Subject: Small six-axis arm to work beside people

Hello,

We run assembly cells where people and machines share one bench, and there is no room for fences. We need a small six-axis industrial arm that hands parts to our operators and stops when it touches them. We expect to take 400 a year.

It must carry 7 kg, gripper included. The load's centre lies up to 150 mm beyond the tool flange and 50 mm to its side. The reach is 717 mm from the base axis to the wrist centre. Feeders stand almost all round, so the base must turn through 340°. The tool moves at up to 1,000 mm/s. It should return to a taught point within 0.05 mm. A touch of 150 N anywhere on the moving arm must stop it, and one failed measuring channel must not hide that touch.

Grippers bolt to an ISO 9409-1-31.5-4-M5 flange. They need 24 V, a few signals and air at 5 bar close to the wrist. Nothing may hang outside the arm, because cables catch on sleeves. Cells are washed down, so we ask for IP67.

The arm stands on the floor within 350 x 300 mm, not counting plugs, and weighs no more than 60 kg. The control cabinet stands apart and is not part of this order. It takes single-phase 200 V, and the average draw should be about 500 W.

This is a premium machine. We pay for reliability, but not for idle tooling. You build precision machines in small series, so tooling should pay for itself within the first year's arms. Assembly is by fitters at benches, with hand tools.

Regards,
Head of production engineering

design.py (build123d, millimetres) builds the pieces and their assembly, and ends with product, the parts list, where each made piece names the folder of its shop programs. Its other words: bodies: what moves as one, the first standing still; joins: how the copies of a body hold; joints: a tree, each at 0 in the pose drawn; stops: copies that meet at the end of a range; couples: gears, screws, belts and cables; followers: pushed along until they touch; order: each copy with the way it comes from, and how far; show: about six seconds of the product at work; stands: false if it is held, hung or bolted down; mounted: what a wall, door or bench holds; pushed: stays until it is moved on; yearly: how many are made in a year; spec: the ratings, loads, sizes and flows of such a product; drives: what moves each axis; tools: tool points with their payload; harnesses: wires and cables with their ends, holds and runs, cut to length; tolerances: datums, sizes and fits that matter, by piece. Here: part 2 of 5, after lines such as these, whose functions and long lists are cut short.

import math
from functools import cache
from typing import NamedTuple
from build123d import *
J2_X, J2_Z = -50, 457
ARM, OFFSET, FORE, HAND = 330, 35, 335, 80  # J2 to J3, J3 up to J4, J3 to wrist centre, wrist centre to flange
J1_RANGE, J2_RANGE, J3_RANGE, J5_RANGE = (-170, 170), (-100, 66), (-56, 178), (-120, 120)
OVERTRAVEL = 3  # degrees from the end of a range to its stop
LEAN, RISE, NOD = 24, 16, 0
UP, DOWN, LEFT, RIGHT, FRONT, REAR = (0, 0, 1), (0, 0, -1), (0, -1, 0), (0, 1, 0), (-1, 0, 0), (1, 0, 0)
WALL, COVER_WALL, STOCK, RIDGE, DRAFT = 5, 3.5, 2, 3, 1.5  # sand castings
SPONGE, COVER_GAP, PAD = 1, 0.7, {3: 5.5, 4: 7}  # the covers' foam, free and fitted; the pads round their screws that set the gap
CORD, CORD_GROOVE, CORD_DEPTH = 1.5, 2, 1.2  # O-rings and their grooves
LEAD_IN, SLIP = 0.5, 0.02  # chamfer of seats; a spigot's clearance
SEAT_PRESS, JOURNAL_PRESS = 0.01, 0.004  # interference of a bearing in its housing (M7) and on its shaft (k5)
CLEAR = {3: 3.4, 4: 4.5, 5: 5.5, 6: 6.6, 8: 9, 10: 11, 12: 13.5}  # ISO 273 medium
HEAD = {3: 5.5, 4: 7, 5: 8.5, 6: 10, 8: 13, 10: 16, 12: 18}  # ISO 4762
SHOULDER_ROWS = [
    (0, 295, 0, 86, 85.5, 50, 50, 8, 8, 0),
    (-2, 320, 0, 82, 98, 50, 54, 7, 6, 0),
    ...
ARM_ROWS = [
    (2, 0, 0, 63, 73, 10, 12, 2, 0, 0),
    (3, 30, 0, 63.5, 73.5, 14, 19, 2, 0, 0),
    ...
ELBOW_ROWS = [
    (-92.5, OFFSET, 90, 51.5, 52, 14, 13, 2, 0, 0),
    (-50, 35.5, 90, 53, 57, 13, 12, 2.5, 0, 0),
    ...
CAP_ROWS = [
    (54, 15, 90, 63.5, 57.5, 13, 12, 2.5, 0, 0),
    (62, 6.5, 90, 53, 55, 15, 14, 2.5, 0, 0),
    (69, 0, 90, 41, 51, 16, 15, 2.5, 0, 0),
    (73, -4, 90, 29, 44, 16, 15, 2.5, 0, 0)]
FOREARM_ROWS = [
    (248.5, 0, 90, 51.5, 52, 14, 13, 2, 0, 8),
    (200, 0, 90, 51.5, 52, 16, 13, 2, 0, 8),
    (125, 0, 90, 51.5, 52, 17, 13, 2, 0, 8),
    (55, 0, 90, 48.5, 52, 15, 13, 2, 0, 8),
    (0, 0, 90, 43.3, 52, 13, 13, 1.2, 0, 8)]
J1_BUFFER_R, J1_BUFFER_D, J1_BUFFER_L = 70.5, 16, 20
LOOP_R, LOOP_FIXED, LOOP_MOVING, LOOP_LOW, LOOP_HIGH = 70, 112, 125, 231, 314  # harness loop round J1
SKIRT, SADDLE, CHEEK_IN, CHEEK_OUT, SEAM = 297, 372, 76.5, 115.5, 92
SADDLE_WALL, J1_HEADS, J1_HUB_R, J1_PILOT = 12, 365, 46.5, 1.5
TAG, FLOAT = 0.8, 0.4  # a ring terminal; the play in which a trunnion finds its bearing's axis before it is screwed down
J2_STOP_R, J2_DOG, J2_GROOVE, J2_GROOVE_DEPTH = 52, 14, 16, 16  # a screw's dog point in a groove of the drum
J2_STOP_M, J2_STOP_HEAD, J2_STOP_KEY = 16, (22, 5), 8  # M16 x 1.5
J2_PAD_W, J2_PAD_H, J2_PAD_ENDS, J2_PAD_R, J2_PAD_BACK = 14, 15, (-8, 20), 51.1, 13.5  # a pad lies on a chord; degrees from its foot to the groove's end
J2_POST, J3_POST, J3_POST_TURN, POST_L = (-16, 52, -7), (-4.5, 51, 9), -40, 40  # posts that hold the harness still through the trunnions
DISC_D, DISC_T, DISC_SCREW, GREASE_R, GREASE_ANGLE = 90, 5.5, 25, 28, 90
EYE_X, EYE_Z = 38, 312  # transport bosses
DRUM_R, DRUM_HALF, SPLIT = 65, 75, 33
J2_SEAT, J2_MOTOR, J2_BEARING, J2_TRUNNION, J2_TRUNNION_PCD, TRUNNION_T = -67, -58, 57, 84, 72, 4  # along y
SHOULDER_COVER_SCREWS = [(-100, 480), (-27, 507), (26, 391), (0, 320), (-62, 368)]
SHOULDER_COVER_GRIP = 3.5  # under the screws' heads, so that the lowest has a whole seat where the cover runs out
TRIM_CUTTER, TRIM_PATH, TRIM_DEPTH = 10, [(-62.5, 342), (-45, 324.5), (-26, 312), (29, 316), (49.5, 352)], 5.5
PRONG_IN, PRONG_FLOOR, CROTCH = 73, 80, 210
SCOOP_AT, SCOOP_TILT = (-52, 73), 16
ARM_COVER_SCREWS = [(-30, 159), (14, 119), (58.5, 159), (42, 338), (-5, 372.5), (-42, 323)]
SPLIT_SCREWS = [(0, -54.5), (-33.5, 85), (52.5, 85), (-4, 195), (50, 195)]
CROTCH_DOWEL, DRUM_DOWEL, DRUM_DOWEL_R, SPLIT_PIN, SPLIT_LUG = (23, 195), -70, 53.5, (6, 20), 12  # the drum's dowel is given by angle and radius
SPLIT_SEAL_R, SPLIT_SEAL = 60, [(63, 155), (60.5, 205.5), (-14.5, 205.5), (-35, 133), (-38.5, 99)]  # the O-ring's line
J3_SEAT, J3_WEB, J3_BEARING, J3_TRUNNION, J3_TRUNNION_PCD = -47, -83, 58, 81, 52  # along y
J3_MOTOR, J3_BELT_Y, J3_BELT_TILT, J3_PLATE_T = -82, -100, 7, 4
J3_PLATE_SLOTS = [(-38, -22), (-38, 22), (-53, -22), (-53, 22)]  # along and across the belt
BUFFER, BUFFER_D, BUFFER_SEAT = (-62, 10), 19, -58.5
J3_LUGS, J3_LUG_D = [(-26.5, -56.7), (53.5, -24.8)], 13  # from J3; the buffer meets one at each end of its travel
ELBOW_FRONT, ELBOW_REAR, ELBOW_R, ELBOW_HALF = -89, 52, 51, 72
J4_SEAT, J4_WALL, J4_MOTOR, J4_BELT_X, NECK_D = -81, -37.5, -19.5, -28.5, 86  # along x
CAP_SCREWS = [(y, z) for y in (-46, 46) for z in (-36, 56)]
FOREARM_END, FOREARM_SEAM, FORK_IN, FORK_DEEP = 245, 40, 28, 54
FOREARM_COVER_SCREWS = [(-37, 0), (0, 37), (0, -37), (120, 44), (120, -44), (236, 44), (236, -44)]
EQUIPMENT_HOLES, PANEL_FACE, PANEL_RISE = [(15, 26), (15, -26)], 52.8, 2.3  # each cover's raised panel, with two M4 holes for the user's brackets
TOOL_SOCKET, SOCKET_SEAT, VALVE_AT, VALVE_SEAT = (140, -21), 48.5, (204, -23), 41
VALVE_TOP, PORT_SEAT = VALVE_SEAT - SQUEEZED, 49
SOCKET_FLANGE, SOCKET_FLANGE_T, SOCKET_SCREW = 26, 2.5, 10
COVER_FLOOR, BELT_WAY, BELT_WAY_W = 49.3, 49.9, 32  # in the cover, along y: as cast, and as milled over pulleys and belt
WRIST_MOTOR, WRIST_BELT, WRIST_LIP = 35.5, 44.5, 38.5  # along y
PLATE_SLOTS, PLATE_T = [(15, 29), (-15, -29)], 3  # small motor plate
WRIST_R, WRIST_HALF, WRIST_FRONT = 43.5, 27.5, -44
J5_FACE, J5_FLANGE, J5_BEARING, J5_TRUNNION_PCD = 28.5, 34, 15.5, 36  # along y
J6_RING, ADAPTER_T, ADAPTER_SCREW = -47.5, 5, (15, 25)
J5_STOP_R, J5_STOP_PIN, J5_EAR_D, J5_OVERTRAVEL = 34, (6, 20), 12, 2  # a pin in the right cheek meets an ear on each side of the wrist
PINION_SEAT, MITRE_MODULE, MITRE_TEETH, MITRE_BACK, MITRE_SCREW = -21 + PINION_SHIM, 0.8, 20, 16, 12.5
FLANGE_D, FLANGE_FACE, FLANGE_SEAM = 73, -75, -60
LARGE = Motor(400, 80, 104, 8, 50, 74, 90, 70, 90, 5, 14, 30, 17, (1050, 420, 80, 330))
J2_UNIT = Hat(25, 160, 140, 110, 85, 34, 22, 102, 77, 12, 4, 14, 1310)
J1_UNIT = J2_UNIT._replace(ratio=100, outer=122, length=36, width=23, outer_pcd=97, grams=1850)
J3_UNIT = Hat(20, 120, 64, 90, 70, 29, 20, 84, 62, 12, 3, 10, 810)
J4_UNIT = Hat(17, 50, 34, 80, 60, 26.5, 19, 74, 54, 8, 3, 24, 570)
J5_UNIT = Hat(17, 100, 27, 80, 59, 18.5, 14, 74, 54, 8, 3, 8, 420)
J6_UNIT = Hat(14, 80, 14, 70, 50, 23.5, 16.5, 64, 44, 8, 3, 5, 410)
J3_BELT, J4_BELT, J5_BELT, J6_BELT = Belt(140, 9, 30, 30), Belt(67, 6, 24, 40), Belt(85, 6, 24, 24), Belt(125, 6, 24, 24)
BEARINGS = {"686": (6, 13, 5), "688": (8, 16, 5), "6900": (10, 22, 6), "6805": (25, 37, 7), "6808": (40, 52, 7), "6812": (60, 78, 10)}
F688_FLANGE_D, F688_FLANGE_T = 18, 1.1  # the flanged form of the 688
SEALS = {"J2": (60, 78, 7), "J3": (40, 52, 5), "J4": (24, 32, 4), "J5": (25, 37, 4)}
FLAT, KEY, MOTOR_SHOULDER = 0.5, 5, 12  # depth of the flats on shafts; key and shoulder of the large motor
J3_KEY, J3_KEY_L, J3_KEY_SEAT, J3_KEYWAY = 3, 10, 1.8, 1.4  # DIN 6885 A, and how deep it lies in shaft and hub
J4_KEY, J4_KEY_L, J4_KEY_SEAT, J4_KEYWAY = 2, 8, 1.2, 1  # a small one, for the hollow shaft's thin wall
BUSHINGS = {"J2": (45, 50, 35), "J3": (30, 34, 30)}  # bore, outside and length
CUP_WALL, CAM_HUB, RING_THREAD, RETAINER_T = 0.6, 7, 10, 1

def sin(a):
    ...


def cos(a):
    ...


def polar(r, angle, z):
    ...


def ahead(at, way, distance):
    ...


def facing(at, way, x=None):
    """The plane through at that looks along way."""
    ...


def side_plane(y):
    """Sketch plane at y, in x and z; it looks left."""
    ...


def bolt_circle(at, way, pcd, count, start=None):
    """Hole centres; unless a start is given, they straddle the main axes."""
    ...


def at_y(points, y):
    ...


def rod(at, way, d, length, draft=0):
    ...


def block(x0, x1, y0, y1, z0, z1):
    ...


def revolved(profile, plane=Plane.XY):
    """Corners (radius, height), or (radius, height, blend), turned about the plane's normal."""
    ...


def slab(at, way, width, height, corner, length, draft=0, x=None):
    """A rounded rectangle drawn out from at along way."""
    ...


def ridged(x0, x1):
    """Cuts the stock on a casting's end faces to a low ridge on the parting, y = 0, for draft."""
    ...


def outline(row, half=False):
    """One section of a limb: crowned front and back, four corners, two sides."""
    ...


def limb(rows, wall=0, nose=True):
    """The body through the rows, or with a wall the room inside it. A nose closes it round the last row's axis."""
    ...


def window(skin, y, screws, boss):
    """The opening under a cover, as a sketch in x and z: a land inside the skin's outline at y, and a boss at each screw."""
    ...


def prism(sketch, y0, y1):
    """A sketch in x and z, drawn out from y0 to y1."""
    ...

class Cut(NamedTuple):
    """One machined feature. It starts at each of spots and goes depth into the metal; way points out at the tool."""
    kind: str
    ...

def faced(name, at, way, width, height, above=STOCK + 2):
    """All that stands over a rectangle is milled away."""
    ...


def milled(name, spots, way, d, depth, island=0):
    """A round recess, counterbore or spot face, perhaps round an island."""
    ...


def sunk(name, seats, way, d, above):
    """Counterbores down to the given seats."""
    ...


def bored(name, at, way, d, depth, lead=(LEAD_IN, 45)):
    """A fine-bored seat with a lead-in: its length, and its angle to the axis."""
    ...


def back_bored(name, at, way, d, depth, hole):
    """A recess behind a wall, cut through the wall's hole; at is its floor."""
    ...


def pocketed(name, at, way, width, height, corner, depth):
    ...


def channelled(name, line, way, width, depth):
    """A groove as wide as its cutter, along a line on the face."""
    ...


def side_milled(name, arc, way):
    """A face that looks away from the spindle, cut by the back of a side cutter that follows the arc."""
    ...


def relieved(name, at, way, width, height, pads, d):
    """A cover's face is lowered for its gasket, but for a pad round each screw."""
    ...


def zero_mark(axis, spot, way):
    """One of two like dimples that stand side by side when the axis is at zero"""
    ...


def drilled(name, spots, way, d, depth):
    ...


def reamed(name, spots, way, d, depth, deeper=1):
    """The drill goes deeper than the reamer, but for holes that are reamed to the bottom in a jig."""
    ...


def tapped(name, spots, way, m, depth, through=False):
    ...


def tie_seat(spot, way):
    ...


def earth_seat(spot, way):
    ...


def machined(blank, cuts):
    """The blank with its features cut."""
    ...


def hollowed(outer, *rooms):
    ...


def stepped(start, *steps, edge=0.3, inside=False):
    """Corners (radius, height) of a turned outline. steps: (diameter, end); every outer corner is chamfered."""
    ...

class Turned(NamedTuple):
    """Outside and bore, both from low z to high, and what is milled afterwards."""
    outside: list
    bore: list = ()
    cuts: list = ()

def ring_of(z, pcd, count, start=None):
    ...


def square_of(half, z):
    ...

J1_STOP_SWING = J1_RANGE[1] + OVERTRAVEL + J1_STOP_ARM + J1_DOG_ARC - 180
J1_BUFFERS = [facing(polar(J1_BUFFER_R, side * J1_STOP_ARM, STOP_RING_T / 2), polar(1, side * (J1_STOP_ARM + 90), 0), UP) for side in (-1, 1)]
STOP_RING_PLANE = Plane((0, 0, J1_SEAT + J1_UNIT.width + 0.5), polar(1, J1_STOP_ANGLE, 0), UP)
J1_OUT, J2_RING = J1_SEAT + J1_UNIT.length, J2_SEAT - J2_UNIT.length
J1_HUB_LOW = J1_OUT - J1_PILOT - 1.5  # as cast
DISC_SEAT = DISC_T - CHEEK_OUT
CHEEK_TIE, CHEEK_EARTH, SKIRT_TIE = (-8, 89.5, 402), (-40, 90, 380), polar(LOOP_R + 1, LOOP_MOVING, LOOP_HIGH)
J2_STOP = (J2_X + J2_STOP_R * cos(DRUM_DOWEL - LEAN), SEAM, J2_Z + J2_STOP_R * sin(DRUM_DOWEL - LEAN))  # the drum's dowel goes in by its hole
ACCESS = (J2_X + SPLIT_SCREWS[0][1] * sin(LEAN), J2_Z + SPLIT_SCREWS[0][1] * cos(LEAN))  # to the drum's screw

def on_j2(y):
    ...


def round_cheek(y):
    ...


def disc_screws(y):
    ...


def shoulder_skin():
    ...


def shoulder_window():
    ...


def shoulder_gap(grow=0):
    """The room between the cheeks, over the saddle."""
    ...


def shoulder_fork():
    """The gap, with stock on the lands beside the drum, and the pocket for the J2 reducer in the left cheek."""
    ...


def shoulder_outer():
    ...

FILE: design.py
@cache
def shoulder_room():
    with BuildPart() as room:
        add(limb(SHOULDER_ROWS, WALL))
        add(block(-200, 200, SEAM - WALL, 200, 0, 600), mode=Mode.SUBTRACT)
        add(prism(shoulder_window(), SEAM - WALL - 3, SEAM + STOCK))
        add(shoulder_gap(WALL), mode=Mode.SUBTRACT)
        add(rod(on_j2(-70), LEFT, 132, 60), mode=Mode.SUBTRACT)  # reducer hub
        low, high = J1_HUB_LOW, SADDLE - SADDLE_WALL
        add(revolved([(33, low), (J1_HUB_R, low), (J1_HUB_R, high), (31, high)]), mode=Mode.SUBTRACT)  # J1 hub
        for side, seat in zip((-1, 1), J1_BUFFERS):  # buttresses of J1's stop
            struck = Plane(Rot(0, 0, side * J1_STOP_SWING) * STOP_RING_PLANE.location * seat.offset(J1_BUFFER_L).location)
            add(struck * block(-9.5, 26, *sorted((-side * 8.5, side * 22)), 0, 34), mode=Mode.SUBTRACT)
        for x in (-EYE_X, EYE_X):  # behind the transport holes
            for way in (LEFT, RIGHT):
                add(rod((x, (SEAM - 16) * way[1], EYE_Z), way, 16, 15), mode=Mode.SUBTRACT)
        add(slab((0, 0, SADDLE - SADDLE_WALL), UP, 116, 124, 40, SADDLE_WALL), mode=Mode.SUBTRACT)  # it carries the arm's whole moment into J1
        add(rod(on_j2(78), RIGHT, 82, J2_TRUNNION + 1.5 - 78), mode=Mode.SUBTRACT)
        add(rod(*at_y([ACCESS], 78), RIGHT, 20, 7), mode=Mode.SUBTRACT)
        add(rod(ahead(J2_STOP, RIGHT, STOCK + 1), LEFT, J2_STOP_HEAD[0] + 2, SEAM + STOCK + 1 - 78), mode=Mode.SUBTRACT)
        for spot in (CHEEK_TIE, CHEEK_EARTH):
            add(rod(ahead(spot, RIGHT, 1.5), LEFT, 12, spot[1] + 1.5 - 78), mode=Mode.SUBTRACT)
        add(slab((SKIRT_TIE[0], SKIRT_TIE[1] + 18, LOOP_HIGH - 1.5), UP, 13, 49, 6, 12), mode=Mode.SUBTRACT)
        for spot in at_y(SHOULDER_COVER_SCREWS, SEAM - 2):
            add(rod(spot, LEFT, 11, 11), mode=Mode.SUBTRACT)
    return room.part


SHOULDER_CUTS = [
    faced("cover face", (-25, SEAM, 412), RIGHT, 200, 236),
    tapped("cover screws", at_y(SHOULDER_COVER_SCREWS, SEAM), RIGHT, 4, 8),
    sunk("trunnion face", [on_j2(J2_TRUNNION)], RIGHT, 84, SEAM - J2_TRUNNION),
    bored("trunnion seat", on_j2(J2_TRUNNION), RIGHT, 62, J2_TRUNNION - CHEEK_IN + STOCK + 1),
    back_bored("right cheek's inner face, middle", on_j2(CHEEK_IN), RIGHT, 98, 2 * STOCK, 62),
    side_milled("right cheek's inner face", round_cheek(CHEEK_IN), RIGHT),
    tapped("trunnion screws", bolt_circle(on_j2(J2_TRUNNION), RIGHT, J2_TRUNNION_PCD, 6), RIGHT, 4, J2_TRUNNION - CHEEK_IN, through=True),
    *earth_seat(CHEEK_EARTH, RIGHT),
    tapped("J2 stop screw", [J2_STOP], RIGHT, J2_STOP_M, SEAM - CHEEK_IN, through=True),
    tapped("access hole", at_y([ACCESS], 85), RIGHT, 12, 9, through=True),
    *tie_seat(CHEEK_TIE, RIGHT),
    tapped("transport holes", [(x, SEAM, EYE_Z) for x in (-EYE_X, EYE_X)], RIGHT, 6, 8),
    sunk("transport faces", [(x, -SEAM, EYE_Z) for x in (-EYE_X, EYE_X)], LEFT, 18, 3),
    tapped("transport holes", [(x, -SEAM, EYE_Z) for x in (-EYE_X, EYE_X)], LEFT, 6, 8),
    bored("disc recess", on_j2(-CHEEK_OUT), LEFT, DISC_D, DISC_T, (1.2, 30)),
    milled("cam opening", [on_j2(DISC_SEAT)], LEFT, 63, 12),
    back_bored("ring gear pilot", on_j2(J2_RING), LEFT, J2_UNIT.ring, 5, 63),
    side_milled("left cheek's inner face", round_cheek(-CHEEK_IN), LEFT),
    milled("ring gear screw heads", bolt_circle(on_j2(DISC_SEAT), LEFT, J2_UNIT.ring_pcd, J2_UNIT.count, 0), LEFT, 7.5, 4.2),
    drilled("ring gear screws", bolt_circle(on_j2(DISC_SEAT + 4.2), LEFT, J2_UNIT.ring_pcd, J2_UNIT.count, 0), LEFT, CLEAR[4], 5),
    tapped("disc screws", disc_screws(DISC_SEAT), LEFT, 4, J2_RING - DISC_SEAT, through=True),
    faced("skirt", (0, 0, SKIRT), DOWN, 186, 186),
    sunk("J1 hub face", [(0, 0, J1_OUT - J1_PILOT)], DOWN, 2 * J1_HUB_R + 3, 3),
    bored("J1 ring gear pilot", (0, 0, J1_OUT - J1_PILOT), DOWN, J1_UNIT.ring, J1_PILOT),
    *tie_seat(SKIRT_TIE, DOWN),
    drilled("J1 screws", ring_of(J1_OUT, J1_UNIT.ring_pcd, J1_UNIT.count, 0), DOWN, CLEAR[4], J1_HEADS - J1_OUT),
    sunk("J1 screw heads", ring_of(J1_HEADS, J1_UNIT.ring_pcd, J1_UNIT.count, 0), UP, 7.5, 8),
    zero_mark(1, (84.1, 0, 302), REAR),
    zero_mark(2, (15.9, 81, J2_Z), REAR)]


def make_shoulder():
    return machined(hollowed(shoulder_outer(), shoulder_fork(), shoulder_room()), SHOULDER_CUTS)


def beyond(y):
    return block(-300, 300, y, 300, -300, 900)


COVER_BACK = SEAM - STOCK


def cover_room(rows, opening):
    with BuildPart() as room:
        add(limb(rows, COVER_WALL))
        add(prism(opening, COVER_BACK, 200), mode=Mode.INTERSECT)
    return room.part


def cover_cuts(screws, m, seam, side, middle, size, play=1.5, grip=None):
    out, back = (0, side, 0), (0, -side, 0)
    grip, top = grip or m + 1.5, 5.5 * m + 1.5  # floor and mouth of the counterbores, from the seam
    face = (middle[0], side * seam, middle[1])
    return [faced("pads", face, back, *size),
            relieved("gasket face", face, back, *size, at_y(screws, side * seam), PAD[m]),
            drilled("screws", at_y(screws, side * seam), back, CLEAR[m], grip),
            sunk("screw heads", at_y(screws, side * (seam + grip)), out, HEAD[m] + play, top - grip)]


def shoulder_cover_bodies():
    return shoulder_skin() & beyond(COVER_BACK), cover_room(SHOULDER_ROWS, shoulder_window())


def trim_line():
    with BuildLine() as path:
        arc = ThreePointArc(*at_y(TRIM_PATH[:3], COVER_BACK))
        for point in at_y(TRIM_PATH[3:], COVER_BACK):
            arc = TangentArc(arc @ 1, point, tangent=arc % 1)
    return path.wire()


SHOULDER_COVER_CUTS = [
    channelled("low edge", trim_line(), LEFT, TRIM_CUTTER, TRIM_DEPTH),
    *cover_cuts(SHOULDER_COVER_SCREWS, 4, SEAM, 1, (-30, 415), (184, 228), grip=SHOULDER_COVER_GRIP)]


@cache
def make_shoulder_cover():
    return machined(hollowed(*shoulder_cover_bodies()), SHOULDER_COVER_CUTS)


# ================================================================ lower arm
J3_RING = J3_SEAT - J3_UNIT.length - RETAINER_T
J3_MOTOR_PLANE = facing((J3_BELT.centres * sin(J3_BELT_TILT), J3_MOTOR, ARM - J3_BELT.centres * cos(J3_BELT_TILT)), LEFT,
                        (sin(J3_BELT_TILT), 0, -cos(J3_BELT_TILT)))
J3_PLATE_SCREWS = [tuple(J3_MOTOR_PLANE.from_local_coords(p)) for p in J3_PLATE_SLOTS]
WAIST_TIE, PRONG_TIE, PRONG_EARTH = (36, 46, 140), (28, 85, 218), (-12, 89, 236)
SPLIT_DOWELS = [polar(DRUM_DOWEL_R, DRUM_DOWEL, 0)[:2], CROTCH_DOWEL]
# The drive's 229 N m press a stop pad with 23 MPa; it takes 34 J in 7 mm, and the stretched arm brings 6 J at the tool's 1000 mm/s
J2_PAD_TURN = OVERTRAVEL + math.degrees(math.asin((J2_DOG / 2 - J2_PAD_ENDS[0]) / J2_STOP_R))  # from the end of the range to the foot of a pad's chord
J2_PADS = [(DRUM_DOWEL - LEAN + limit + side * J2_PAD_TURN, side) for limit, side in zip(J2_RANGE, (-1, 1))]
J2_GROOVE_ENDS = [polar(J2_STOP_R, turn + side * J2_PAD_BACK, 0)[:2] for turn, side in J2_PADS]


def on_j3(y):
    return 0, y, ARM


@cache
def arm_skin():
    return limb(ARM_ROWS)


@cache
def arm_window():
    return window(arm_skin(), SEAM, ARM_COVER_SCREWS, 6)


def split_seal_line():
    """In x and z: under the drum, up the rear wall, under the crotch and down the front."""
    rear, front = [math.degrees(math.atan2(z, x) + side * math.acos(SPLIT_SEAL_R / math.hypot(x, z))) for side, (x, z) in ((-1, SPLIT_SEAL[0]), (1, SPLIT_SEAL[-1]))]
    with BuildSketch() as inside:
        with BuildLine():
            drum = CenterArc((0, 0), SPLIT_SEAL_R, front, rear + 360 - front)
            FilletPolyline(drum @ 1, *SPLIT_SEAL, drum @ 0, radius=8)
        make_face()
    return inside.sketch


def post_lug(foot, out):
    """It reaches in to the axis, under a harness post."""
    return slab(ahead(ahead(foot, out, 15), RIGHT, 3), LEFT, 42, 12, 5.5, 13, x=out)


def split_opening():
    return Face(split_seal_line().wire().offset_2d(-4))


def arm_gap(grow=0):
    """The room between the prongs, and the scoop that the forearm folds into."""
    with BuildPart() as gap:
        add(slab((-90, 0, CROTCH + 120), REAR, 2 * (PRONG_FLOOR if grow else PRONG_IN), 240 + 2 * grow, 32 + grow, 180))
        axis = (sin(SCOOP_TILT), 0, cos(SCOOP_TILT))
        with BuildSketch(Plane((SCOOP_AT[0], 0, SCOOP_AT[1]), (-axis[2], 0, axis[0]), axis).offset(-20)):
            with Locations((40, 0)):
                Ellipse(40 + grow, 70 + grow)
        extrude(amount=230)
    return gap.part


@cache
def arm_body():
    """Both halves of the lower arm, before the fork is taken out."""
    with BuildPart() as body:
        add(arm_skin())
        end = DRUM_HALF + STOCK
        add(revolved([(0, -end), (DRUM_R - 1, -end), (DRUM_R + 0.5, 0), (DRUM_R - 1, end), (0, end)], facing((0, 0, 0), RIGHT, DOWN)))
        x, z = J3_LUGS[1]
        add(revolved([(0, 0), (J3_LUG_D / 2 + 2.2, 0), (J3_LUG_D / 2 + 0.3, SEAM - 4, 4), (0, SEAM - 4)], facing((x, 0, ARM + z), LEFT)))  # rear lug's ear
        add(block(-200, 200, -SEAM - STOCK, SEAM + STOCK, -100, 500), mode=Mode.INTERSECT)
    return body.part


@cache
def arm_fork():
    with BuildPart() as fork:
        add(arm_gap())
        for way in (LEFT, RIGHT):  # stock beside the elbow's drum
            add(rod(on_j3(way[1] * (PRONG_IN - STOCK)), way, 2 * ELBOW_R + 0.5, 2 * STOCK), mode=Mode.SUBTRACT)
        for x, z in J3_LUGS:
            add(rod((x, -PRONG_IN - 1, ARM + z), RIGHT, J3_LUG_D, 12, DRAFT), mode=Mode.SUBTRACT)
    return fork.part


@cache
def arm_room():
    with BuildPart() as room:
        add(limb(ARM_ROWS, WALL))
        add(block(-200, 200, -PRONG_FLOOR + 1, PRONG_FLOOR - 1, -10, 300), mode=Mode.INTERSECT)
        add(rod((0, J2_MOTOR, 0), RIGHT, 2 * (DRUM_R - WALL), DRUM_HALF - WALL - J2_MOTOR))
        for side in (-1, 1):
            add(prism(arm_window(), side * 70, side * (SEAM + STOCK)))
        add(arm_gap(WALL), mode=Mode.SUBTRACT)
        add(rod((0, J2_MOTOR + STOCK, 0), LEFT, 2 * DRUM_R - 4, 30), mode=Mode.SUBTRACT)  # motor wall
        add(rod((0, J2_BEARING - 4, 0), RIGHT, 90, 30), mode=Mode.SUBTRACT)  # bearing hub
        for rear, top in ((70, 22), (-15, 54)):  # under the stop's groove
            add(block(-70, rear, DRUM_HALF - J2_GROOVE_DEPTH - WALL, DRUM_HALF, -70, top), mode=Mode.SUBTRACT)
        add(post_lug(J2_POST, (cos(205), 0, sin(205))), mode=Mode.SUBTRACT)
        add(block(-70, 80, SPLIT - 6, SPLIT + 6, -70, 200) - prism(split_opening(), SPLIT - 6, SPLIT + 6), mode=Mode.SUBTRACT)  # joint flange
        add(rod(on_j3(-78), LEFT, 71, -J3_WEB + 1.5 - 78), mode=Mode.SUBTRACT)
        add(rod(on_j3(-78), LEFT, 34, SEAM + STOCK + 1 - 78), mode=Mode.SUBTRACT)
        add(rod(on_j3(78), RIGHT, 64, J3_TRUNNION + 1.5 - 78), mode=Mode.SUBTRACT)
        add(rod(ahead(PRONG_TIE, RIGHT, 1.5), LEFT, 12, 31.5), mode=Mode.SUBTRACT)
        add(rod(ahead(PRONG_EARTH, RIGHT, 1.5), LEFT, 12, 14), mode=Mode.SUBTRACT)
        add(slab((WAIST_TIE[0] + 12, WAIST_TIE[1] + 1.5, WAIST_TIE[2]), LEFT, 36, 12, 5.5, 12), mode=Mode.SUBTRACT)
        for low, high in zip(J3_PLATE_SCREWS[:2], J3_PLATE_SCREWS[2:]):
            add(slab(ahead((Vector(low) + Vector(high)) / 2, LEFT, 1.5), RIGHT, 28, 12, 5.5, 50, x=J3_MOTOR_PLANE.x_dir), mode=Mode.SUBTRACT)
        for x, z in SPLIT_SCREWS[:3]:
            add(rod((x, SPLIT - 18, z), RIGHT, 18, 60), mode=Mode.SUBTRACT)
        add(block(-40, 70, SPLIT - 16, SPLIT + SPLIT_LUG + 1.5, 188, 212), mode=Mode.SUBTRACT)  # flange under the crotch
        add(rod(at_y(SPLIT_DOWELS, SPLIT - 14)[0], RIGHT, 15, 50), mode=Mode.SUBTRACT)
    return room.part


@cache
def arm_casting():
    return hollowed(arm_body(), arm_fork(), arm_room())


def arm_half(side):
    """The box round the left (-1) or right (1) casting, with its stock."""
    return block(-200, 200, *sorted((SPLIT - side * STOCK, side * 200)), -200, 600)


LOWER_ARM_CUTS = [
    faced("gate", (0, 0, -DRUM_R + 0.2), DOWN, 50, 90),
    faced("cover face", (8, -SEAM, 245), LEFT, 130, 285),
    tapped("cover screws", at_y(ARM_COVER_SCREWS, -SEAM), LEFT, 4, 8),
    sunk("drum end", [(0, -DRUM_HALF, 0)], LEFT, 2 * DRUM_R + 4, 3),
    bored("J2 reducer seat", (0, -DRUM_HALF, 0), LEFT, J2_UNIT.outer, DRUM_HALF + J2_SEAT),
    bored("J2 motor pilot", (0, J2_SEAT, 0), LEFT, LARGE.pilot, J2_MOTOR - J2_SEAT + 3),
    back_bored("J2 motor face", (0, J2_MOTOR, 0), LEFT, LARGE.corner + 5, 4, LARGE.pilot),
    tapped("J2 reducer screws", bolt_circle((0, J2_SEAT, 0), LEFT, J2_UNIT.outer_pcd, J2_UNIT.count, 0), LEFT, 4, J2_MOTOR - J2_SEAT, through=True),
    tapped("J2 motor screws", bolt_circle((0, J2_SEAT, 0), LEFT, LARGE.pcd, 4), LEFT, 5, J2_MOTOR - J2_SEAT, through=True),
    milled("J3 screw face", [on_j3(J3_WEB - 3)], LEFT, 72, 3, 38),
    drilled("J3 ring gear screws", bolt_circle(on_j3(J3_WEB), LEFT, J3_UNIT.ring_pcd, J3_UNIT.count, 0), LEFT, CLEAR[3], 10),
    sunk("motor plate seats", J3_PLATE_SCREWS, LEFT, 20, 2),
    tapped("motor plate screws", J3_PLATE_SCREWS, LEFT, 4, 8.5),
    faced("joint face", (0, SPLIT, 75), RIGHT, 144, 290),
    tapped("joint screws", at_y(SPLIT_SCREWS, SPLIT), RIGHT, 5, 10),
    channelled("O-ring groove", side_plane(SPLIT) * split_seal_line().wire(), RIGHT, CORD_GROOVE, CORD_DEPTH),
    sunk("prong's inner face", [on_j3(-PRONG_IN)], RIGHT, 2 * ELBOW_R + 2, 3),
    bored("J3 ring gear pilot", on_j3(-PRONG_IN), RIGHT, J3_UNIT.ring, -J3_RING - PRONG_IN),
    bored("J3 input bearings", on_j3(J3_RING), RIGHT, BEARINGS["6900"][1] - SEAT_PRESS, 12),
    milled("J3 shaft way", [on_j3(J3_RING - 12)], RIGHT, 18, 8),
    zero_mark(3, (50.3, -78, ARM), REAR)]

ARM_SIDE_CUTS = [
    faced("joint face", (0, SPLIT, 75), LEFT, 144, 290),
    drilled("joint screws", at_y(SPLIT_SCREWS, SPLIT), LEFT, CLEAR[5], SPLIT_LUG + 2),
    sunk("prong's inner face", [on_j3(PRONG_IN)], LEFT, 2 * ELBOW_R + 2, 3),
    faced("cover face", (8, SEAM, 245), RIGHT, 130, 285),
    tapped("cover screws", at_y(ARM_COVER_SCREWS, SEAM), RIGHT, 4, 8),
    sunk("drum end", [(0, DRUM_HALF, 0)], RIGHT, 2 * DRUM_R + 4, 3),
    bored("J2 bearing and seal", (0, DRUM_HALF, 0), RIGHT, BEARINGS["6812"][1] - SEAT_PRESS, DRUM_HALF - J2_BEARING),
    milled("harness way", [(0, J2_BEARING, 0)], RIGHT, 73, 5),
    tapped("harness post", [J2_POST], RIGHT, 4, 10, through=True),
    sunk("outer joint screw heads", at_y(SPLIT_SCREWS[:3], SPLIT + SPLIT_LUG), RIGHT, 10, DRUM_HALF - SPLIT - SPLIT_LUG),
    sunk("inner joint screw heads", at_y([*SPLIT_SCREWS[3:], CROTCH_DOWEL], SPLIT + SPLIT_LUG), RIGHT, 12, 2),
    sunk("way to the drum's dowel", at_y(SPLIT_DOWELS[:1], SPLIT + SPLIT_LUG), RIGHT, 8, DRUM_HALF - SPLIT - SPLIT_LUG),
    channelled("J2 stop groove", Edge.make_three_point_arc(*at_y([J2_GROOVE_ENDS[0], (0, -J2_STOP_R), J2_GROOVE_ENDS[1]], DRUM_HALF)),
               RIGHT, J2_GROOVE, J2_GROOVE_DEPTH),
    sunk("trunnion face", [on_j3(J3_TRUNNION)], RIGHT, 66, 3),
    bored("trunnion seat", on_j3(J3_TRUNNION), RIGHT, 42, J3_TRUNNION - PRONG_IN + 1),
    tapped("trunnion screws", bolt_circle(on_j3(J3_TRUNNION), RIGHT, J3_TRUNNION_PCD, 4), RIGHT, 4, J3_TRUNNION - PRONG_IN, through=True),
    *tie_seat(WAIST_TIE, RIGHT),
    *tie_seat(PRONG_TIE, RIGHT),
    *earth_seat(PRONG_EARTH, RIGHT),
    zero_mark(2, (64.1, 70, 0), REAR)]

# The milled halves are screwed together on mandrels through their J2 and J3 bores, drilled and reamed as one, and stay a pair
PAIR_CUTS = [reamed("dowels", at_y(SPLIT_DOWELS, SPLIT + SPLIT_LUG), RIGHT, SPLIT_PIN[0], SPLIT_PIN[1] + 2, 0)]


def make_lower_arm():
    return machined(arm_casting() & arm_half(-1), LOWER_ARM_CUTS + PAIR_CUTS)


def make_arm_side():
    return machined(arm_casting() & arm_half(1), ARM_SIDE_CUTS + PAIR_CUTS)


def make_arm_o_ring():
    """As it lies in its groove"""
    line = split_seal_line().wire()
    with BuildPart() as ring:
        with BuildSketch(Plane(line.position_at(0), z_dir=line.tangent_at(0))):
            Circle(CORD / 2)
        sweep(path=line, transition=Transition.RIGHT)
    return ring.part


def arm_cover_bodies():
    return arm_skin() & beyond(COVER_BACK), cover_room(ARM_ROWS, arm_window())


def arm_cover_cuts(side):
    return cover_cuts(ARM_COVER_SCREWS, 4, SEAM, side, (8, 245), (130, 285), 0.5)


@cache
def make_right_arm_cover():
    return machined(hollowed(*arm_cover_bodies()), arm_cover_cuts(1))


def make_left_arm_cover():
    return mirror(make_right_arm_cover(), Plane.XZ)


# ================================================================ elbow
J4_RING = J4_SEAT + J4_UNIT.length + RETAINER_T
J4_MOTOR_PLANE = facing((J4_MOTOR, 0, OFFSET - J4_BELT.centres), FRONT, UP)
J4_PLATE_SCREWS = [tuple(J4_MOTOR_PLANE.from_local_coords((x, y, PLATE_T))) for x, y in PLATE_SLOTS]
ELBOW_TIE, NECK_TIE, ELBOW_EARTH = (-14, 39.5, 40), (-14, -29, 58), (-32, 31, 58)
J4_ACCESS = (J4_BELT_X, 56.5, OFFSET)  # to the set screw of J4's pulley, behind the right prong


def on_j4(x):
    return x, 0, OFFSET


def at_x(points, x):
    return [(x, y, z) for y, z in points]


def elbow_window(x0, x1):
    with BuildPart() as opening:
        with BuildSketch(Plane.YZ.offset(x0)):
            with Locations((0, 12.5)):
                RectangleRounded(99, 108, 8)
            with Locations(*[(y + math.copysign(6, y), z + math.copysign(6, z)) for y, z in CAP_SCREWS]):
                RectangleRounded(24, 24, 6, mode=Mode.SUBTRACT)
        extrude(amount=x1 - x0)
    return opening.part


@cache
def elbow_outer():
    end = ELBOW_HALF + STOCK
    with BuildPart() as body:
        add(limb(ELBOW_ROWS, nose=False) & ridged(ELBOW_FRONT - RIDGE, ELBOW_REAR + RIDGE))
        add(revolved([(0, -end), (ELBOW_R - 1, -end), (ELBOW_R + 0.6, 0), (ELBOW_R - 0.6, 52, 8), (36, 66, 4), (35, end), (0, end)], facing((0, 0, 0), RIGHT, UP)))
        add(rod((BUFFER[0], -48, BUFFER[1]), LEFT, 20, 12, 5))
    return body.part


@cache
def elbow_room():
    with BuildPart() as room:
        add(limb(ELBOW_ROWS, WALL, nose=False))
        add(rod((0, -44, 0), RIGHT, 2 * (ELBOW_R - WALL) - 0.6, 90))
        add(block(J4_WALL + 1.5, ELBOW_REAR - 12, -80, 80, -80, 120), mode=Mode.INTERSECT)
        add(elbow_window(ELBOW_REAR - 14, ELBOW_REAR + RIDGE))
        add(rod((0, J3_SEAT + 10, 0), LEFT, 2 * ELBOW_R - 4, 40), mode=Mode.SUBTRACT)  # J3 wall
        add(rod((0, J3_BEARING - 6, 0), RIGHT, 62, 30), mode=Mode.SUBTRACT)  # bearing hub
        for spot in J4_PLATE_SCREWS:
            add(rod(ahead(spot, REAR, 1.5), FRONT, 11, 24), mode=Mode.SUBTRACT)
        for spot in (NECK_TIE, ELBOW_EARTH):
            add(rod(ahead(spot, REAR, 1.5), FRONT, 12, 25), mode=Mode.SUBTRACT)
        add(slab((ELBOW_TIE[0] + 1.5, ELBOW_TIE[1] + 8.5, ELBOW_TIE[2]), FRONT, 30, 13, 6, 30), mode=Mode.SUBTRACT)
        add(rod(J4_ACCESS, LEFT, 14, 23.5), mode=Mode.SUBTRACT)
        add(post_lug(J3_POST, FRONT), mode=Mode.SUBTRACT)
        add(revolved([(0, -J4_WALL - 2), (14, -J4_WALL - 2), (14, STOCK - J4_RING), (J4_UNIT.ring / 2 - STOCK, STOCK - J4_RING),
                      (J4_UNIT.ring / 2 - STOCK, STOCK + 3 - J4_RING), (NECK_D / 2 - 1.5, STOCK + 3 - J4_RING), (NECK_D / 2 - 1.5, RIDGE - ELBOW_FRONT),
                      (0, RIDGE - ELBOW_FRONT)], facing(on_j4(0), FRONT)))
    return room.part


def elbow_recess():
    """The J3 reducer's pocket, as cast."""
    return rod((0, -ELBOW_HALF - STOCK, 0), RIGHT, J3_UNIT.outer - 3, ELBOW_HALF + J3_SEAT, 2.5)


ELBOW_CUTS = [
    faced("cap face", (ELBOW_REAR, 0, 16), REAR, 120, 140),
    tapped("cap screws", at_x(CAP_SCREWS, ELBOW_REAR), REAR, 4, 8),
    sunk("J4 screw face", [on_j4(J4_WALL)], REAR, 62, 2),
    sunk("motor plate seats", J4_PLATE_SCREWS, REAR, 16, 2),
    tapped("motor plate screws", J4_PLATE_SCREWS, REAR, 4, 8.5),
    *tie_seat(ELBOW_TIE, REAR),
    *tie_seat(NECK_TIE, REAR),
    *earth_seat(ELBOW_EARTH, REAR),
    faced("front face", on_j4(ELBOW_FRONT), FRONT, 110, 110),
    bored("neck bore", on_j4(ELBOW_FRONT), FRONT, NECK_D + 1, J4_RING - 3 - ELBOW_FRONT),
    bored("J4 ring gear pilot", on_j4(J4_RING - 3), FRONT, J4_UNIT.ring, 3),
    bored("J4 input bearings", on_j4(J4_RING), FRONT, BEARINGS["6805"][1] - SEAT_PRESS, 14),
    milled("J4 shaft way", [on_j4(J4_RING + 14)], FRONT, 33, 4),
    drilled("J4 ring gear screws", bolt_circle(on_j4(J4_RING), FRONT, J4_UNIT.ring_pcd, J4_UNIT.count, 0), FRONT, CLEAR[3], J4_WALL - J4_RING),
    sunk("left drum end", [(0, -ELBOW_HALF, 0)], LEFT, 2 * ELBOW_R + 4, 3),
    bored("J3 reducer seat", (0, -ELBOW_HALF, 0), LEFT, J3_UNIT.outer, ELBOW_HALF + J3_SEAT),
    tapped("J3 reducer screws", bolt_circle((0, J3_SEAT, 0), LEFT, J3_UNIT.outer_pcd, J3_UNIT.count, 0), LEFT, 3, 6),
    sunk("buffer seat", at_y([BUFFER], BUFFER_SEAT), LEFT, 20, 2),
    tapped("buffer screw", at_y([BUFFER], BUFFER_SEAT), LEFT, 8, 13),
    sunk("right drum end", [(0, ELBOW_HALF, 0)], RIGHT, 76, 3),
    bored("J3 bearing and seal", (0, ELBOW_HALF, 0), RIGHT, BEARINGS["6808"][1] - SEAT_PRESS, ELBOW_HALF - J3_BEARING),
    milled("harness way", [(0, J3_BEARING, 0)], RIGHT, 48, 7),
    tapped("harness post", [J3_POST], RIGHT, 4, 10, through=True),
    sunk("access plug seat", [J4_ACCESS], RIGHT, 8, 8),
    drilled("way to the J4 pulley's screw", [J4_ACCESS], RIGHT, 5, 25),
    tapped("access plug", [J4_ACCESS], RIGHT, 6, 10),
    zero_mark(3, (50.1, -67, 0), REAR),
    zero_mark(4, (ELBOW_FRONT + 5, 0, 86.9), UP)]


def make_elbow_housing():
    return machined(hollowed(elbow_outer(), elbow_recess(), elbow_room()), ELBOW_CUTS)

def elbow_cap_bodies():
    with BuildPart() as room:
        add(limb(CAP_ROWS, 2.5, nose=False).moved(Location((-4.2, 0, 0))))
        add(elbow_window(ELBOW_REAR - STOCK, ELBOW_REAR + 30), mode=Mode.INTERSECT)
    x, z, tilt, a, b, *rest = CAP_ROWS[0]
    lip = Solid.make_loft([outline((ELBOW_REAR - STOCK, z, tilt, a + 0.4, b + 0.2, *rest)), outline(CAP_ROWS[0])], ruled=True)
    return lip + limb(CAP_ROWS, nose=False), room.part


ELBOW_CAP_CUTS = [
    faced("pads", (ELBOW_REAR, 0, 16), FRONT, 120, 140),
    relieved("gasket face", (ELBOW_REAR, 0, 16), FRONT, 120, 140, at_x(CAP_SCREWS, ELBOW_REAR), PAD[4]),
    drilled("screws", at_x(CAP_SCREWS, ELBOW_REAR), FRONT, CLEAR[4], 5.5),
    sunk("screw heads", at_x(CAP_SCREWS, ELBOW_REAR + 5.5), REAR, 8.5, 16)]


@cache
def make_elbow_cap():
    return machined(hollowed(*elbow_cap_bodies()), ELBOW_CAP_CUTS)


# ================================================================ forearm
NECK_SEAT = FORE + J4_SEAT
J5_MOTOR_PLANE = facing((J5_BELT.centres, -WRIST_MOTOR, 0), LEFT)
J6_MOTOR_PLANE = facing((J6_BELT.centres, WRIST_MOTOR, 0), RIGHT)
FOREARM_TIE, FOREARM_EARTH = (208, -10.5, 0), (208, -10.5, -26)
LINER_D, LINER_BORE, LINER_SEAT, J4_SEAL_SEAT = 18, 15, 14, 6  # both seats are measured from the reducer's


def plate_screws(plane, height=0):
    return [tuple(plane.from_local_coords((x, y, height))) for x, y in PLATE_SLOTS]


def socket_screws(z):
    return [(TOOL_SOCKET[0] + x, TOOL_SOCKET[1] + y, z) for x, y, _ in square_of(SOCKET_SCREW, 0)]


def valve_holes(offsets, z):
    return [(VALVE_AT[0] + x, VALVE_AT[1], z) for x in offsets]


@cache
def forearm_skin():
    return limb(FOREARM_ROWS)


@cache
def forearm_outer():
    with BuildPart() as body:
        add(forearm_skin())
        add(block(-100, 300, -FOREARM_SEAM - STOCK, FOREARM_SEAM + STOCK, -100, 100), mode=Mode.INTERSECT)
        add(ridged(-100, FOREARM_END + RIDGE), mode=Mode.INTERSECT)
        add(rod((FOREARM_END, 0, 0), REAR, NECK_D + 2 * STOCK, 30) & ridged(0, NECK_SEAT + 3 + RIDGE))
    return body.part


@cache
def forearm_fork():
    """The gap for the wrist, as cast, and the hollows that the flange swings into."""
    with BuildPart() as fork:
        add(slab((-10, 0, -70), UP, 2 * (FORK_DEEP - STOCK + 10), 2 * (FORK_IN - STOCK), 9, 140))
        for turn, floor, r in [(side * turn, floor, FLANGE_D / 2 + room) for side in (-1, 1) for turn, floor, room in ((56, 41, 1.7), (66, 41.5, 1.6), (77, 42, 1.5))]:
            way = (cos(turn), 0, sin(turn))
            add(revolved([(0, floor), (r, floor, 3), (r + 1, 92), (0, 92)], Plane((0, 0, 0), (-way[2], 0, way[0]), way)))
    return fork.part


@cache
def forearm_room():
    with BuildPart() as room:
        with BuildSketch(Plane.XZ) as opening:
            upper = [(FORK_DEEP + 9, 15), (82, 43), (125, 44.5), (238, 44.5)]
            Polygon(*[(x, -z) for x, z in upper], *upper[::-1], align=None)
            fillet(opening.vertices(), 4)
            with Locations(*FOREARM_COVER_SCREWS[3:]):
                Circle(5.5, mode=Mode.SUBTRACT)
        extrude(amount=FOREARM_SEAM + STOCK, both=True)
        for plane in (J5_MOTOR_PLANE, J6_MOTOR_PLANE):
            for x, y, z in plate_screws(plane, 1.5):
                add(slab((x, y, z + math.copysign(10, z)), tuple(-plane.z_dir), 10, 30, 4.5, 14), mode=Mode.SUBTRACT)
        add(slab((FOREARM_TIE[0], FOREARM_TIE[1] + 1.5, -23), LEFT, 11, 58, 5, 16), mode=Mode.SUBTRACT)
        add(slab((*VALVE_AT, VALVE_SEAT - 1.5), UP, 50, 22, 3, 10), mode=Mode.SUBTRACT)
        add([rod(spot, UP, 9, 10) for spot in socket_screws(SOCKET_SEAT - 12)], mode=Mode.SUBTRACT)
    return room.part


def forearm_side_cuts(way, plane):
    return (pocketed("cover face", ((FOREARM_END + 0.5 - 58) / 2, way[1] * (FOREARM_SEAM + 3), 0), way, FOREARM_END + 0.5 + 58, 130, 10.5, 3),
            tapped("cover screws", at_y(FOREARM_COVER_SCREWS, way[1] * FOREARM_SEAM), way, 3, 7),
            pocketed("motor plate seat", (plane.origin.X, way[1] * FOREARM_SEAM, 0), way, 50, 73, 6.5, FOREARM_SEAM - WRIST_MOTOR),
            tapped("motor plate screws", plate_screws(plane), way, 4, 8.5))


FOREARM_CUTS = [
    *forearm_side_cuts(LEFT, J5_MOTOR_PLANE),
    milled("cartridge recess", [(0, -FOREARM_SEAM, 0)], LEFT, 63, FOREARM_SEAM - J5_FLANGE),
    bored("cartridge seat", (0, -J5_FLANGE, 0), LEFT, 45, 9),
    back_bored("J5 ring gear face, square to it", (0, -J5_FACE, 0), LEFT, J5_UNIT.ring + 2, 2 * STOCK, 45),
    bored("trunnion seat, in line with it", (0, J5_FLANGE - 9, 0), LEFT, 27, 9.5),
    drilled("J5 ring gear screws", bolt_circle((0, -J5_FLANGE, 0), LEFT, J5_UNIT.ring_pcd, J5_UNIT.count, 0), LEFT, CLEAR[3], 8),
    pocketed("valve face", (VALVE_AT[0], -FOREARM_SEAM, VALVE_SEAT - 8), LEFT, 58, 16, 6.5, 30),
    *forearm_side_cuts(RIGHT, J6_MOTOR_PLANE),
    *tie_seat(FOREARM_TIE, RIGHT),
    *earth_seat(FOREARM_EARTH, RIGHT),
    milled("trunnion recess", [(0, FOREARM_SEAM, 0)], RIGHT, 45, FOREARM_SEAM - J5_FLANGE),
    milled("trunnion lead-in", [(0, J5_FLANGE, 0)], RIGHT, 28, LEAD_IN),
    tapped("trunnion screws", bolt_circle((0, J5_FLANGE, 0), RIGHT, J5_TRUNNION_PCD, 4), RIGHT, 3, 8, through=True),
    reamed("J5 stop pin", [(J5_STOP_R, FOREARM_SEAM, 0)], RIGHT, J5_STOP_PIN[0], FOREARM_SEAM - FORK_IN + STOCK),
    pocketed("fork", (-5, (J5_FACE - FORK_IN) / 2, 50), UP, 2 * (FORK_DEEP + 5), FORK_IN + J5_FACE, 10.5, 51),
    pocketed("tool socket seat", (*TOOL_SOCKET, SOCKET_SEAT + 3), UP, SOCKET_FLANGE + 4, SOCKET_FLANGE + 4, 5.5, 3),
    drilled("tool socket", [(*TOOL_SOCKET, SOCKET_SEAT)], UP, 16.5, 7),
    tapped("tool socket screws", socket_screws(SOCKET_SEAT), UP, 3, 6.5),
    sunk("valve screw heads", valve_holes((-18, 18), 47.5), UP, 6.5, 5),
    drilled("valve screws", valve_holes((-18, 18), 47.5), UP, CLEAR[3], 8),
    sunk("air outlet seats", valve_holes((-6, 6), PORT_SEAT), UP, 10, 3),
    tapped("air outlets", valve_holes((-6, 6), PORT_SEAT), UP, 5, PORT_SEAT - VALVE_SEAT, through=True),
    pocketed("fork", (-5, (J5_FACE - FORK_IN) / 2, -50), DOWN, 2 * (FORK_DEEP + 5), FORK_IN + J5_FACE, 10.5, 51),
    faced("neck end", (NECK_SEAT + 3, 0, 0), REAR, 96, 96),
    milled("neck", [(NECK_SEAT + 3, 0, 0)], REAR, 140, NECK_SEAT + 3 - FOREARM_END, NECK_D),
    bored("J4 reducer seat", (NECK_SEAT + 3, 0, 0), REAR, J4_UNIT.outer, 3),
    bored("J4 seal seat", (NECK_SEAT, 0, 0), REAR, SEALS["J4"][1], SEALS["J4"][2] + LEAD_IN),
    milled("room for the J4 shaft", [(NECK_SEAT - 4, 0, 0)], REAR, 27, J4_SEAL_SEAT - 4),
    bored("liner seat", (NECK_SEAT - J4_SEAL_SEAT, 0, 0), REAR, LINER_D + 2, LINER_SEAT - J4_SEAL_SEAT),
    drilled("harness way", [(NECK_SEAT - LINER_SEAT, 0, 0)], REAR, LINER_D, 3),
    tapped("J4 reducer screws", bolt_circle((NECK_SEAT, 0, 0), REAR, J4_UNIT.outer_pcd, J4_UNIT.count), REAR, 3, 7),
    zero_mark(4, (FOREARM_END - 5, 0, 51.5), UP),
    zero_mark(5, (0, -32, 42.5), UP)]


def make_forearm():
    return machined(hollowed(forearm_outer(), forearm_fork(), forearm_room()), FOREARM_CUTS)


def forearm_cover_bodies():
    back = FOREARM_SEAM - STOCK
    with BuildPart() as cover:
        add(forearm_skin())
        with BuildSketch():
            Polygon((-60, back), (FOREARM_END, back), (FOREARM_END - 0.5, 56), (-60, 56), align=None)
        extrude(amount=60, both=True, mode=Mode.INTERSECT)
        add(slab((91, PANEL_FACE - PANEL_RISE, 0), RIGHT, 246, 64, 29, PANEL_RISE, 40))
    with BuildPart() as room:
        add(slab((100, back, 0), RIGHT, 262, 68, 30, COVER_FLOOR - back, 12))
        add(slab((J6_BELT.centres / 2, COVER_FLOOR, 0), LEFT, J6_BELT.centres + BELT_WAY_W - 1, BELT_WAY_W - 1, 10, 1, 30), mode=Mode.SUBTRACT)  # stock
        add(slab((145, back, 0), RIGHT, 170, 76, 10, 6, 12))
        add([rod(spot, LEFT, 17, 10, 3) for spot in at_y(EQUIPMENT_HOLES, PANEL_FACE)], mode=Mode.SUBTRACT)
        add([rod(spot, LEFT, 15, 16, 3) for spot in at_y(FOREARM_COVER_SCREWS[:3], PANEL_FACE)], mode=Mode.SUBTRACT)
    return cover.part, room.part


FOREARM_COVER_CUTS = [
    pocketed("belt way", (J6_BELT.centres / 2, BELT_WAY - 3, 0), LEFT, J6_BELT.centres + BELT_WAY_W, BELT_WAY_W, 10.5, 3),
    *cover_cuts(FOREARM_COVER_SCREWS, 3, FOREARM_SEAM, 1, (100, 0), (300, 108)),
    tapped("equipment holes", at_y(EQUIPMENT_HOLES, PANEL_FACE), RIGHT, 4, 6)]


@cache
def make_forearm_cover():
    return machined(hollowed(*forearm_cover_bodies()), FOREARM_COVER_CUTS)


# ================================================================ wrist
J5_SEAT = J5_UNIT.length - J5_FACE
J5_NOTCH_D = J5_STOP_PIN[0] + 0.5
J5_NOTCH = J5_RANGE[1] + J5_OVERTRAVEL - math.degrees((J5_NOTCH_D - J5_STOP_PIN[0]) / 2 / J5_STOP_R)
J6_SEAT = J6_RING - J6_UNIT.length


def round_j5(turn, y):
    """Where the stop pin's circle is, so far from the rear either way."""
    return at_y([polar(J5_STOP_R, side * turn, 0)[:2] for side in (-1, 1)], y)


def adapter_screws(x):
    return [(x, y * ADAPTER_SCREW[0], z * ADAPTER_SCREW[1]) for y in (-1, 1) for z in (-1, 1)]


@cache
def wrist_outer():
    end = WRIST_HALF + STOCK
    with BuildPart() as body:
        add(revolved([(0, -end), (WRIST_R - 0.4, -end), (WRIST_R + 0.3, 0), (WRIST_R, 3, 2), (27, 12, 8), (24, end), (0, end)], facing((0, 0, 0), RIGHT)))
        add(revolved([(0, 4), (22, 9), (34.5, 23, 5), (34.5, 50), (0, 50)], facing((0, 0, 0), FRONT, UP)))
        add([rod(spot, RIGHT, J5_EAR_D + 1, end, 1.2) for spot in round_j5(J5_NOTCH + 12, 0)])
        add(block(-60, 60, -end, end, -60, 60) & ridged(WRIST_FRONT - RIDGE, 70), mode=Mode.INTERSECT)
        add(rod((0, -end, 0), RIGHT, J5_UNIT.outer - 4, WRIST_HALF + J5_SEAT, 3), mode=Mode.SUBTRACT)
    return body.part


WRIST_CUTS = [
    faced("left face", (0, -WRIST_HALF, 0), LEFT, 98, 92),
    bored("J5 reducer seat", (0, -WRIST_HALF, 0), LEFT, J5_UNIT.outer, WRIST_HALF + J5_SEAT),
    milled("gear room", [(0, J5_SEAT, 0)], LEFT, 38, 21),
    tapped("J5 reducer screws", bolt_circle((0, J5_SEAT, 0), LEFT, J5_UNIT.outer_pcd, J5_UNIT.count), LEFT, 3, 7),
    faced("right face", (0, WRIST_HALF, 0), RIGHT, 98, 66),
    milled("J5 stops", round_j5(J5_NOTCH, WRIST_HALF), RIGHT, J5_NOTCH_D, WRIST_HALF + J5_STOP_PIN[1] - FOREARM_SEAM + 0.5),
    bored("J5 bearing and seal", (0, WRIST_HALF, 0), RIGHT, BEARINGS["6805"][1] - SEAT_PRESS, WRIST_HALF - J5_BEARING),
    milled("gear way", [(0, J5_BEARING, 0)], RIGHT, 33, 5),
    faced("front face", (WRIST_FRONT, 0, 0), FRONT, 64, 74),
    bored("pinion bearings", (WRIST_FRONT, 0, 0), FRONT, BEARINGS["686"][1], PINION_SEAT - WRIST_FRONT),
    drilled("pinion shaft way", [(PINION_SEAT, 0, 0)], FRONT, 10.5, 4),
    drilled("adapter screws", adapter_screws(WRIST_FRONT), FRONT, CLEAR[3], 8),
    sunk("adapter screw heads", adapter_screws(WRIST_FRONT + 7.5), REAR, 6.5, 78),
    zero_mark(5, (0, -23.5, 43.2), UP),
    zero_mark(6, (WRIST_FRONT + 3, 0, 34.5), UP)]


def make_wrist_housing():
    return machined(wrist_outer(), WRIST_CUTS)


# ================================================================ turned pieces, each about its own z
def flatted(name, d, start, end):
    """A flat on the +x side of a shaft."""
    return Cut("flat", name, [(d / 2, 0, (start + end) / 2)], REAR, (d, end - start), FLAT)


def key_seat(name, middle, d=J3_UNIT.bore, key=J3_KEY, length=J3_KEY_L, depth=J3_KEY_SEAT):
    ends = [(d / 2, 0, middle + side * (length - key) / 2) for side in (-1, 1)]
    return channelled(name, Edge.make_line(*ends), REAR, key, depth)


def trunnion(bearing, start, cheek, face, pcd, count, bore):
    """A hollow journal that is pushed through a fork's cheek, and is centred by its bearing; the harness passes a bushing in it"""
    d, top = BEARINGS[bearing][0], face + TRUNNION_T
    return Turned(stepped(start, (d + JOURNAL_PRESS, cheek), (d + 2 - FLOAT, face), (pcd + 10, top), edge=0.8), stepped(start, (bore, top), edge=0.8, inside=True),
                  [drilled("screws", ring_of(top, pcd, count), UP, CLEAR[4], TRUNNION_T),
                   tapped("jacking holes", ring_of(top, pcd, 2, 0), UP, 4, TRUNNION_T, through=True)])


J2_JOURNAL = trunnion("6812", J2_BEARING, CHEEK_IN, J2_TRUNNION, J2_TRUNNION_PCD, 6, BUSHINGS["J2"][1])
J3_JOURNAL = trunnion("6808", J3_BEARING, PRONG_IN, J3_TRUNNION, J3_TRUNNION_PCD, 4, BUSHINGS["J3"][1])
J5_JOURNAL = Turned(
    stepped(J5_BEARING, (25 + JOURNAL_PRESS, FORK_IN), (27 - SLIP, J5_FLANGE), (44, J5_FLANGE + PLATE_T), (24, WRIST_LIP + 1.2), edge=0.5),
    stepped(J5_BEARING, (16 - SEAT_PRESS, WRIST_LIP), (13.5, WRIST_LIP + 1.2), inside=True),
    [drilled("screws", ring_of(J5_FLANGE + PLATE_T, J5_TRUNNION_PCD, 4), UP, CLEAR[3], PLATE_T)])
J5_LAND, J5_RECESS = (J5_FACE + F688_FLANGE_T, WRIST_LIP - F688_FLANGE_T), F688_FLANGE_D + 1
J5_CARTRIDGE = Turned(  # its land lies between the flanges of two F688 bearings, which take the cam's thrust both ways
    stepped(J5_FACE - 1.5, (45 - SLIP, J5_FLANGE), (62, J5_FLANGE + PLATE_T), (24, WRIST_LIP + 1.2), edge=0.5),
    stepped(J5_FACE - 1.5, (J5_RECESS, J5_LAND[0]), (16 - SEAT_PRESS, J5_LAND[1]), (J5_RECESS, WRIST_LIP + 1.2), inside=True),
    [drilled("screws", ring_of(J5_FLANGE + PLATE_T, J5_UNIT.ring_pcd, J5_UNIT.count, 0), UP, CLEAR[3], PLATE_T)])

# Input shafts and what sits on them count from their reducer's seat
J3_BEARINGS, J4_BEARINGS, J5_BEARINGS, J6_BEARINGS = (30, 36), (27.5, 34.5), (18.5, 23.5), (30, 45)
J3_PULLEY, J4_PULLEY, J5_PULLEY, J6_GEAR = J3_SEAT - J3_BELT_Y, J4_BELT_X - J4_SEAT, WRIST_BELT + J5_SEAT, -J6_SEAT - MITRE_BACK
CROSS_BEARINGS, J4_CLIP, ADAPTER_BACK = (MITRE_BACK + 1, WRIST_LIP - 5), J4_PULLEY + J4_BELT.pulley_width / 2, WRIST_FRONT - J6_SEAT
J3_KEYS, J3_PULLEY_END, J4_NOSE = ((J3_UNIT.hub + J3_UNIT.top) / 2, J3_PULLEY - 2), J3_PULLEY + J3_BELT.pulley_width / 2, 0.7 - J4_SEAL_SEAT
J3_SHAFT = Turned(  # an end screw clamps each hub: the cam to the collar, the pulley to the bearings
    stepped(J3_UNIT.hub + 0.5, (10 - SLIP, J3_UNIT.top), (13, J3_BEARINGS[0]), (10 + JOURNAL_PRESS, J3_BEARINGS[1] + 5.5), (10 - SLIP, J3_PULLEY_END - 0.5)), (),
    [key_seat("cam key", J3_KEYS[0]), key_seat("pulley key", J3_KEYS[1]),
     tapped("cam screw", [(0, 0, J3_UNIT.hub + 0.5)], DOWN, 4, 8), tapped("pulley screw", [(0, 0, J3_PULLEY_END - 0.5)], UP, 4, 8)])
J4_SHAFT = Turned(  # its nose runs in the forearm's lip seal, which shuts the grease off from the bore
    stepped(J4_NOSE, (24 - SLIP, J4_UNIT.top), (28, J4_BEARINGS[0]), (25 + JOURNAL_PRESS, J4_BEARINGS[1] + 6.5), (24 - SLIP, J4_CLIP + 3.3), edge=0.6),
    stepped(J4_NOSE, (LINER_D + 1, J4_CLIP + 3.3), inside=True),
    [flatted("cam flat", 24, J4_UNIT.hub, J4_UNIT.hub + 7), key_seat("pulley key", J4_PULLEY - 1, J4_UNIT.bore, J4_KEY, J4_KEY_L, J4_KEY_SEAT)])
J5_SHAFT = Turned(
    stepped(J5_UNIT.hub, (8 - SLIP, J5_UNIT.top), (10, J5_BEARINGS[0]), (8 + JOURNAL_PRESS, J5_BEARINGS[1] + 4.5), (8 - SLIP, J5_PULLEY + 4)), (),
    [flatted("cam flat", 8, J5_UNIT.hub - 1, J5_UNIT.hub + 7), flatted("pulley flat", 8, J5_PULLEY - 3, J5_PULLEY + 5)])
PINION_SHAFT = Turned(
    stepped(J6_UNIT.hub, (5 - SLIP, J6_UNIT.top), (6 + JOURNAL_PRESS, J6_BEARINGS[0] + 5), (8, J6_BEARINGS[1]), (6 + JOURNAL_PRESS, J6_GEAR),
            (5 - SLIP, J6_GEAR + 9), edge=0.2), (),
    [flatted("cam flat", 5, J6_UNIT.hub - 1, J6_UNIT.hub + 7), flatted("gear flat", 5, J6_GEAR + 1, J6_GEAR + 10)])
CROSS_SHAFT = Turned(
    stepped(MITRE_BACK - 9, (5 - SLIP, MITRE_BACK), (10, CROSS_BEARINGS[0]), (8 + JOURNAL_PRESS, WRIST_LIP - 0.5), (8 - SLIP, WRIST_BELT + 4), edge=0.2), (),
    [flatted("gear flat", 5, MITRE_BACK - 10, MITRE_BACK - 1), flatted("pulley flat", 8, WRIST_BELT - 3, WRIST_BELT + 5)])
BEARING_SPACER = Turned(stepped(CROSS_BEARINGS[0] + 5, (10.4, CROSS_BEARINGS[1]), edge=0.2), stepped(CROSS_BEARINGS[0] + 5, (8.1, CROSS_BEARINGS[1]), edge=0))
# Lapped to the length of the pinion shaft's collar and clamped between the outer rings, it locates that shaft both ways
PINION_SPACER = Turned(stepped(J6_BEARINGS[0] + 5, (12.9, J6_BEARINGS[1]), edge=0.2), stepped(J6_BEARINGS[0] + 5, (10.8, J6_BEARINGS[1]), edge=0))
CABLE_LINER = Turned(stepped(-LINER_SEAT, (LINER_D + 2.08, -J4_SEAL_SEAT), (LINER_D, J4_CLIP + 5)),
                     stepped(-LINER_SEAT, (LINER_BORE, J4_CLIP + 5), edge=0.6, inside=True))


def grooved(piece, d, start, width):
    """The piece with a square groove in its outside."""
    k = next(k for k, (_, z) in enumerate(piece.outside) if z > start)
    r = piece.outside[k][0]
    return piece._replace(outside=[*piece.outside[:k], (r, start), (d / 2, start), (d / 2, start + width), (r, start + width), *piece.outside[k:]])


J4_SHAFT = grooved(J4_SHAFT, 22.9, J4_CLIP, 1.3)  # DIN 471, 24 x 1.2
STOP_RELIEF, STOP_SCREW_TOP = 2.5, SEAM + J2_STOP_HEAD[1]
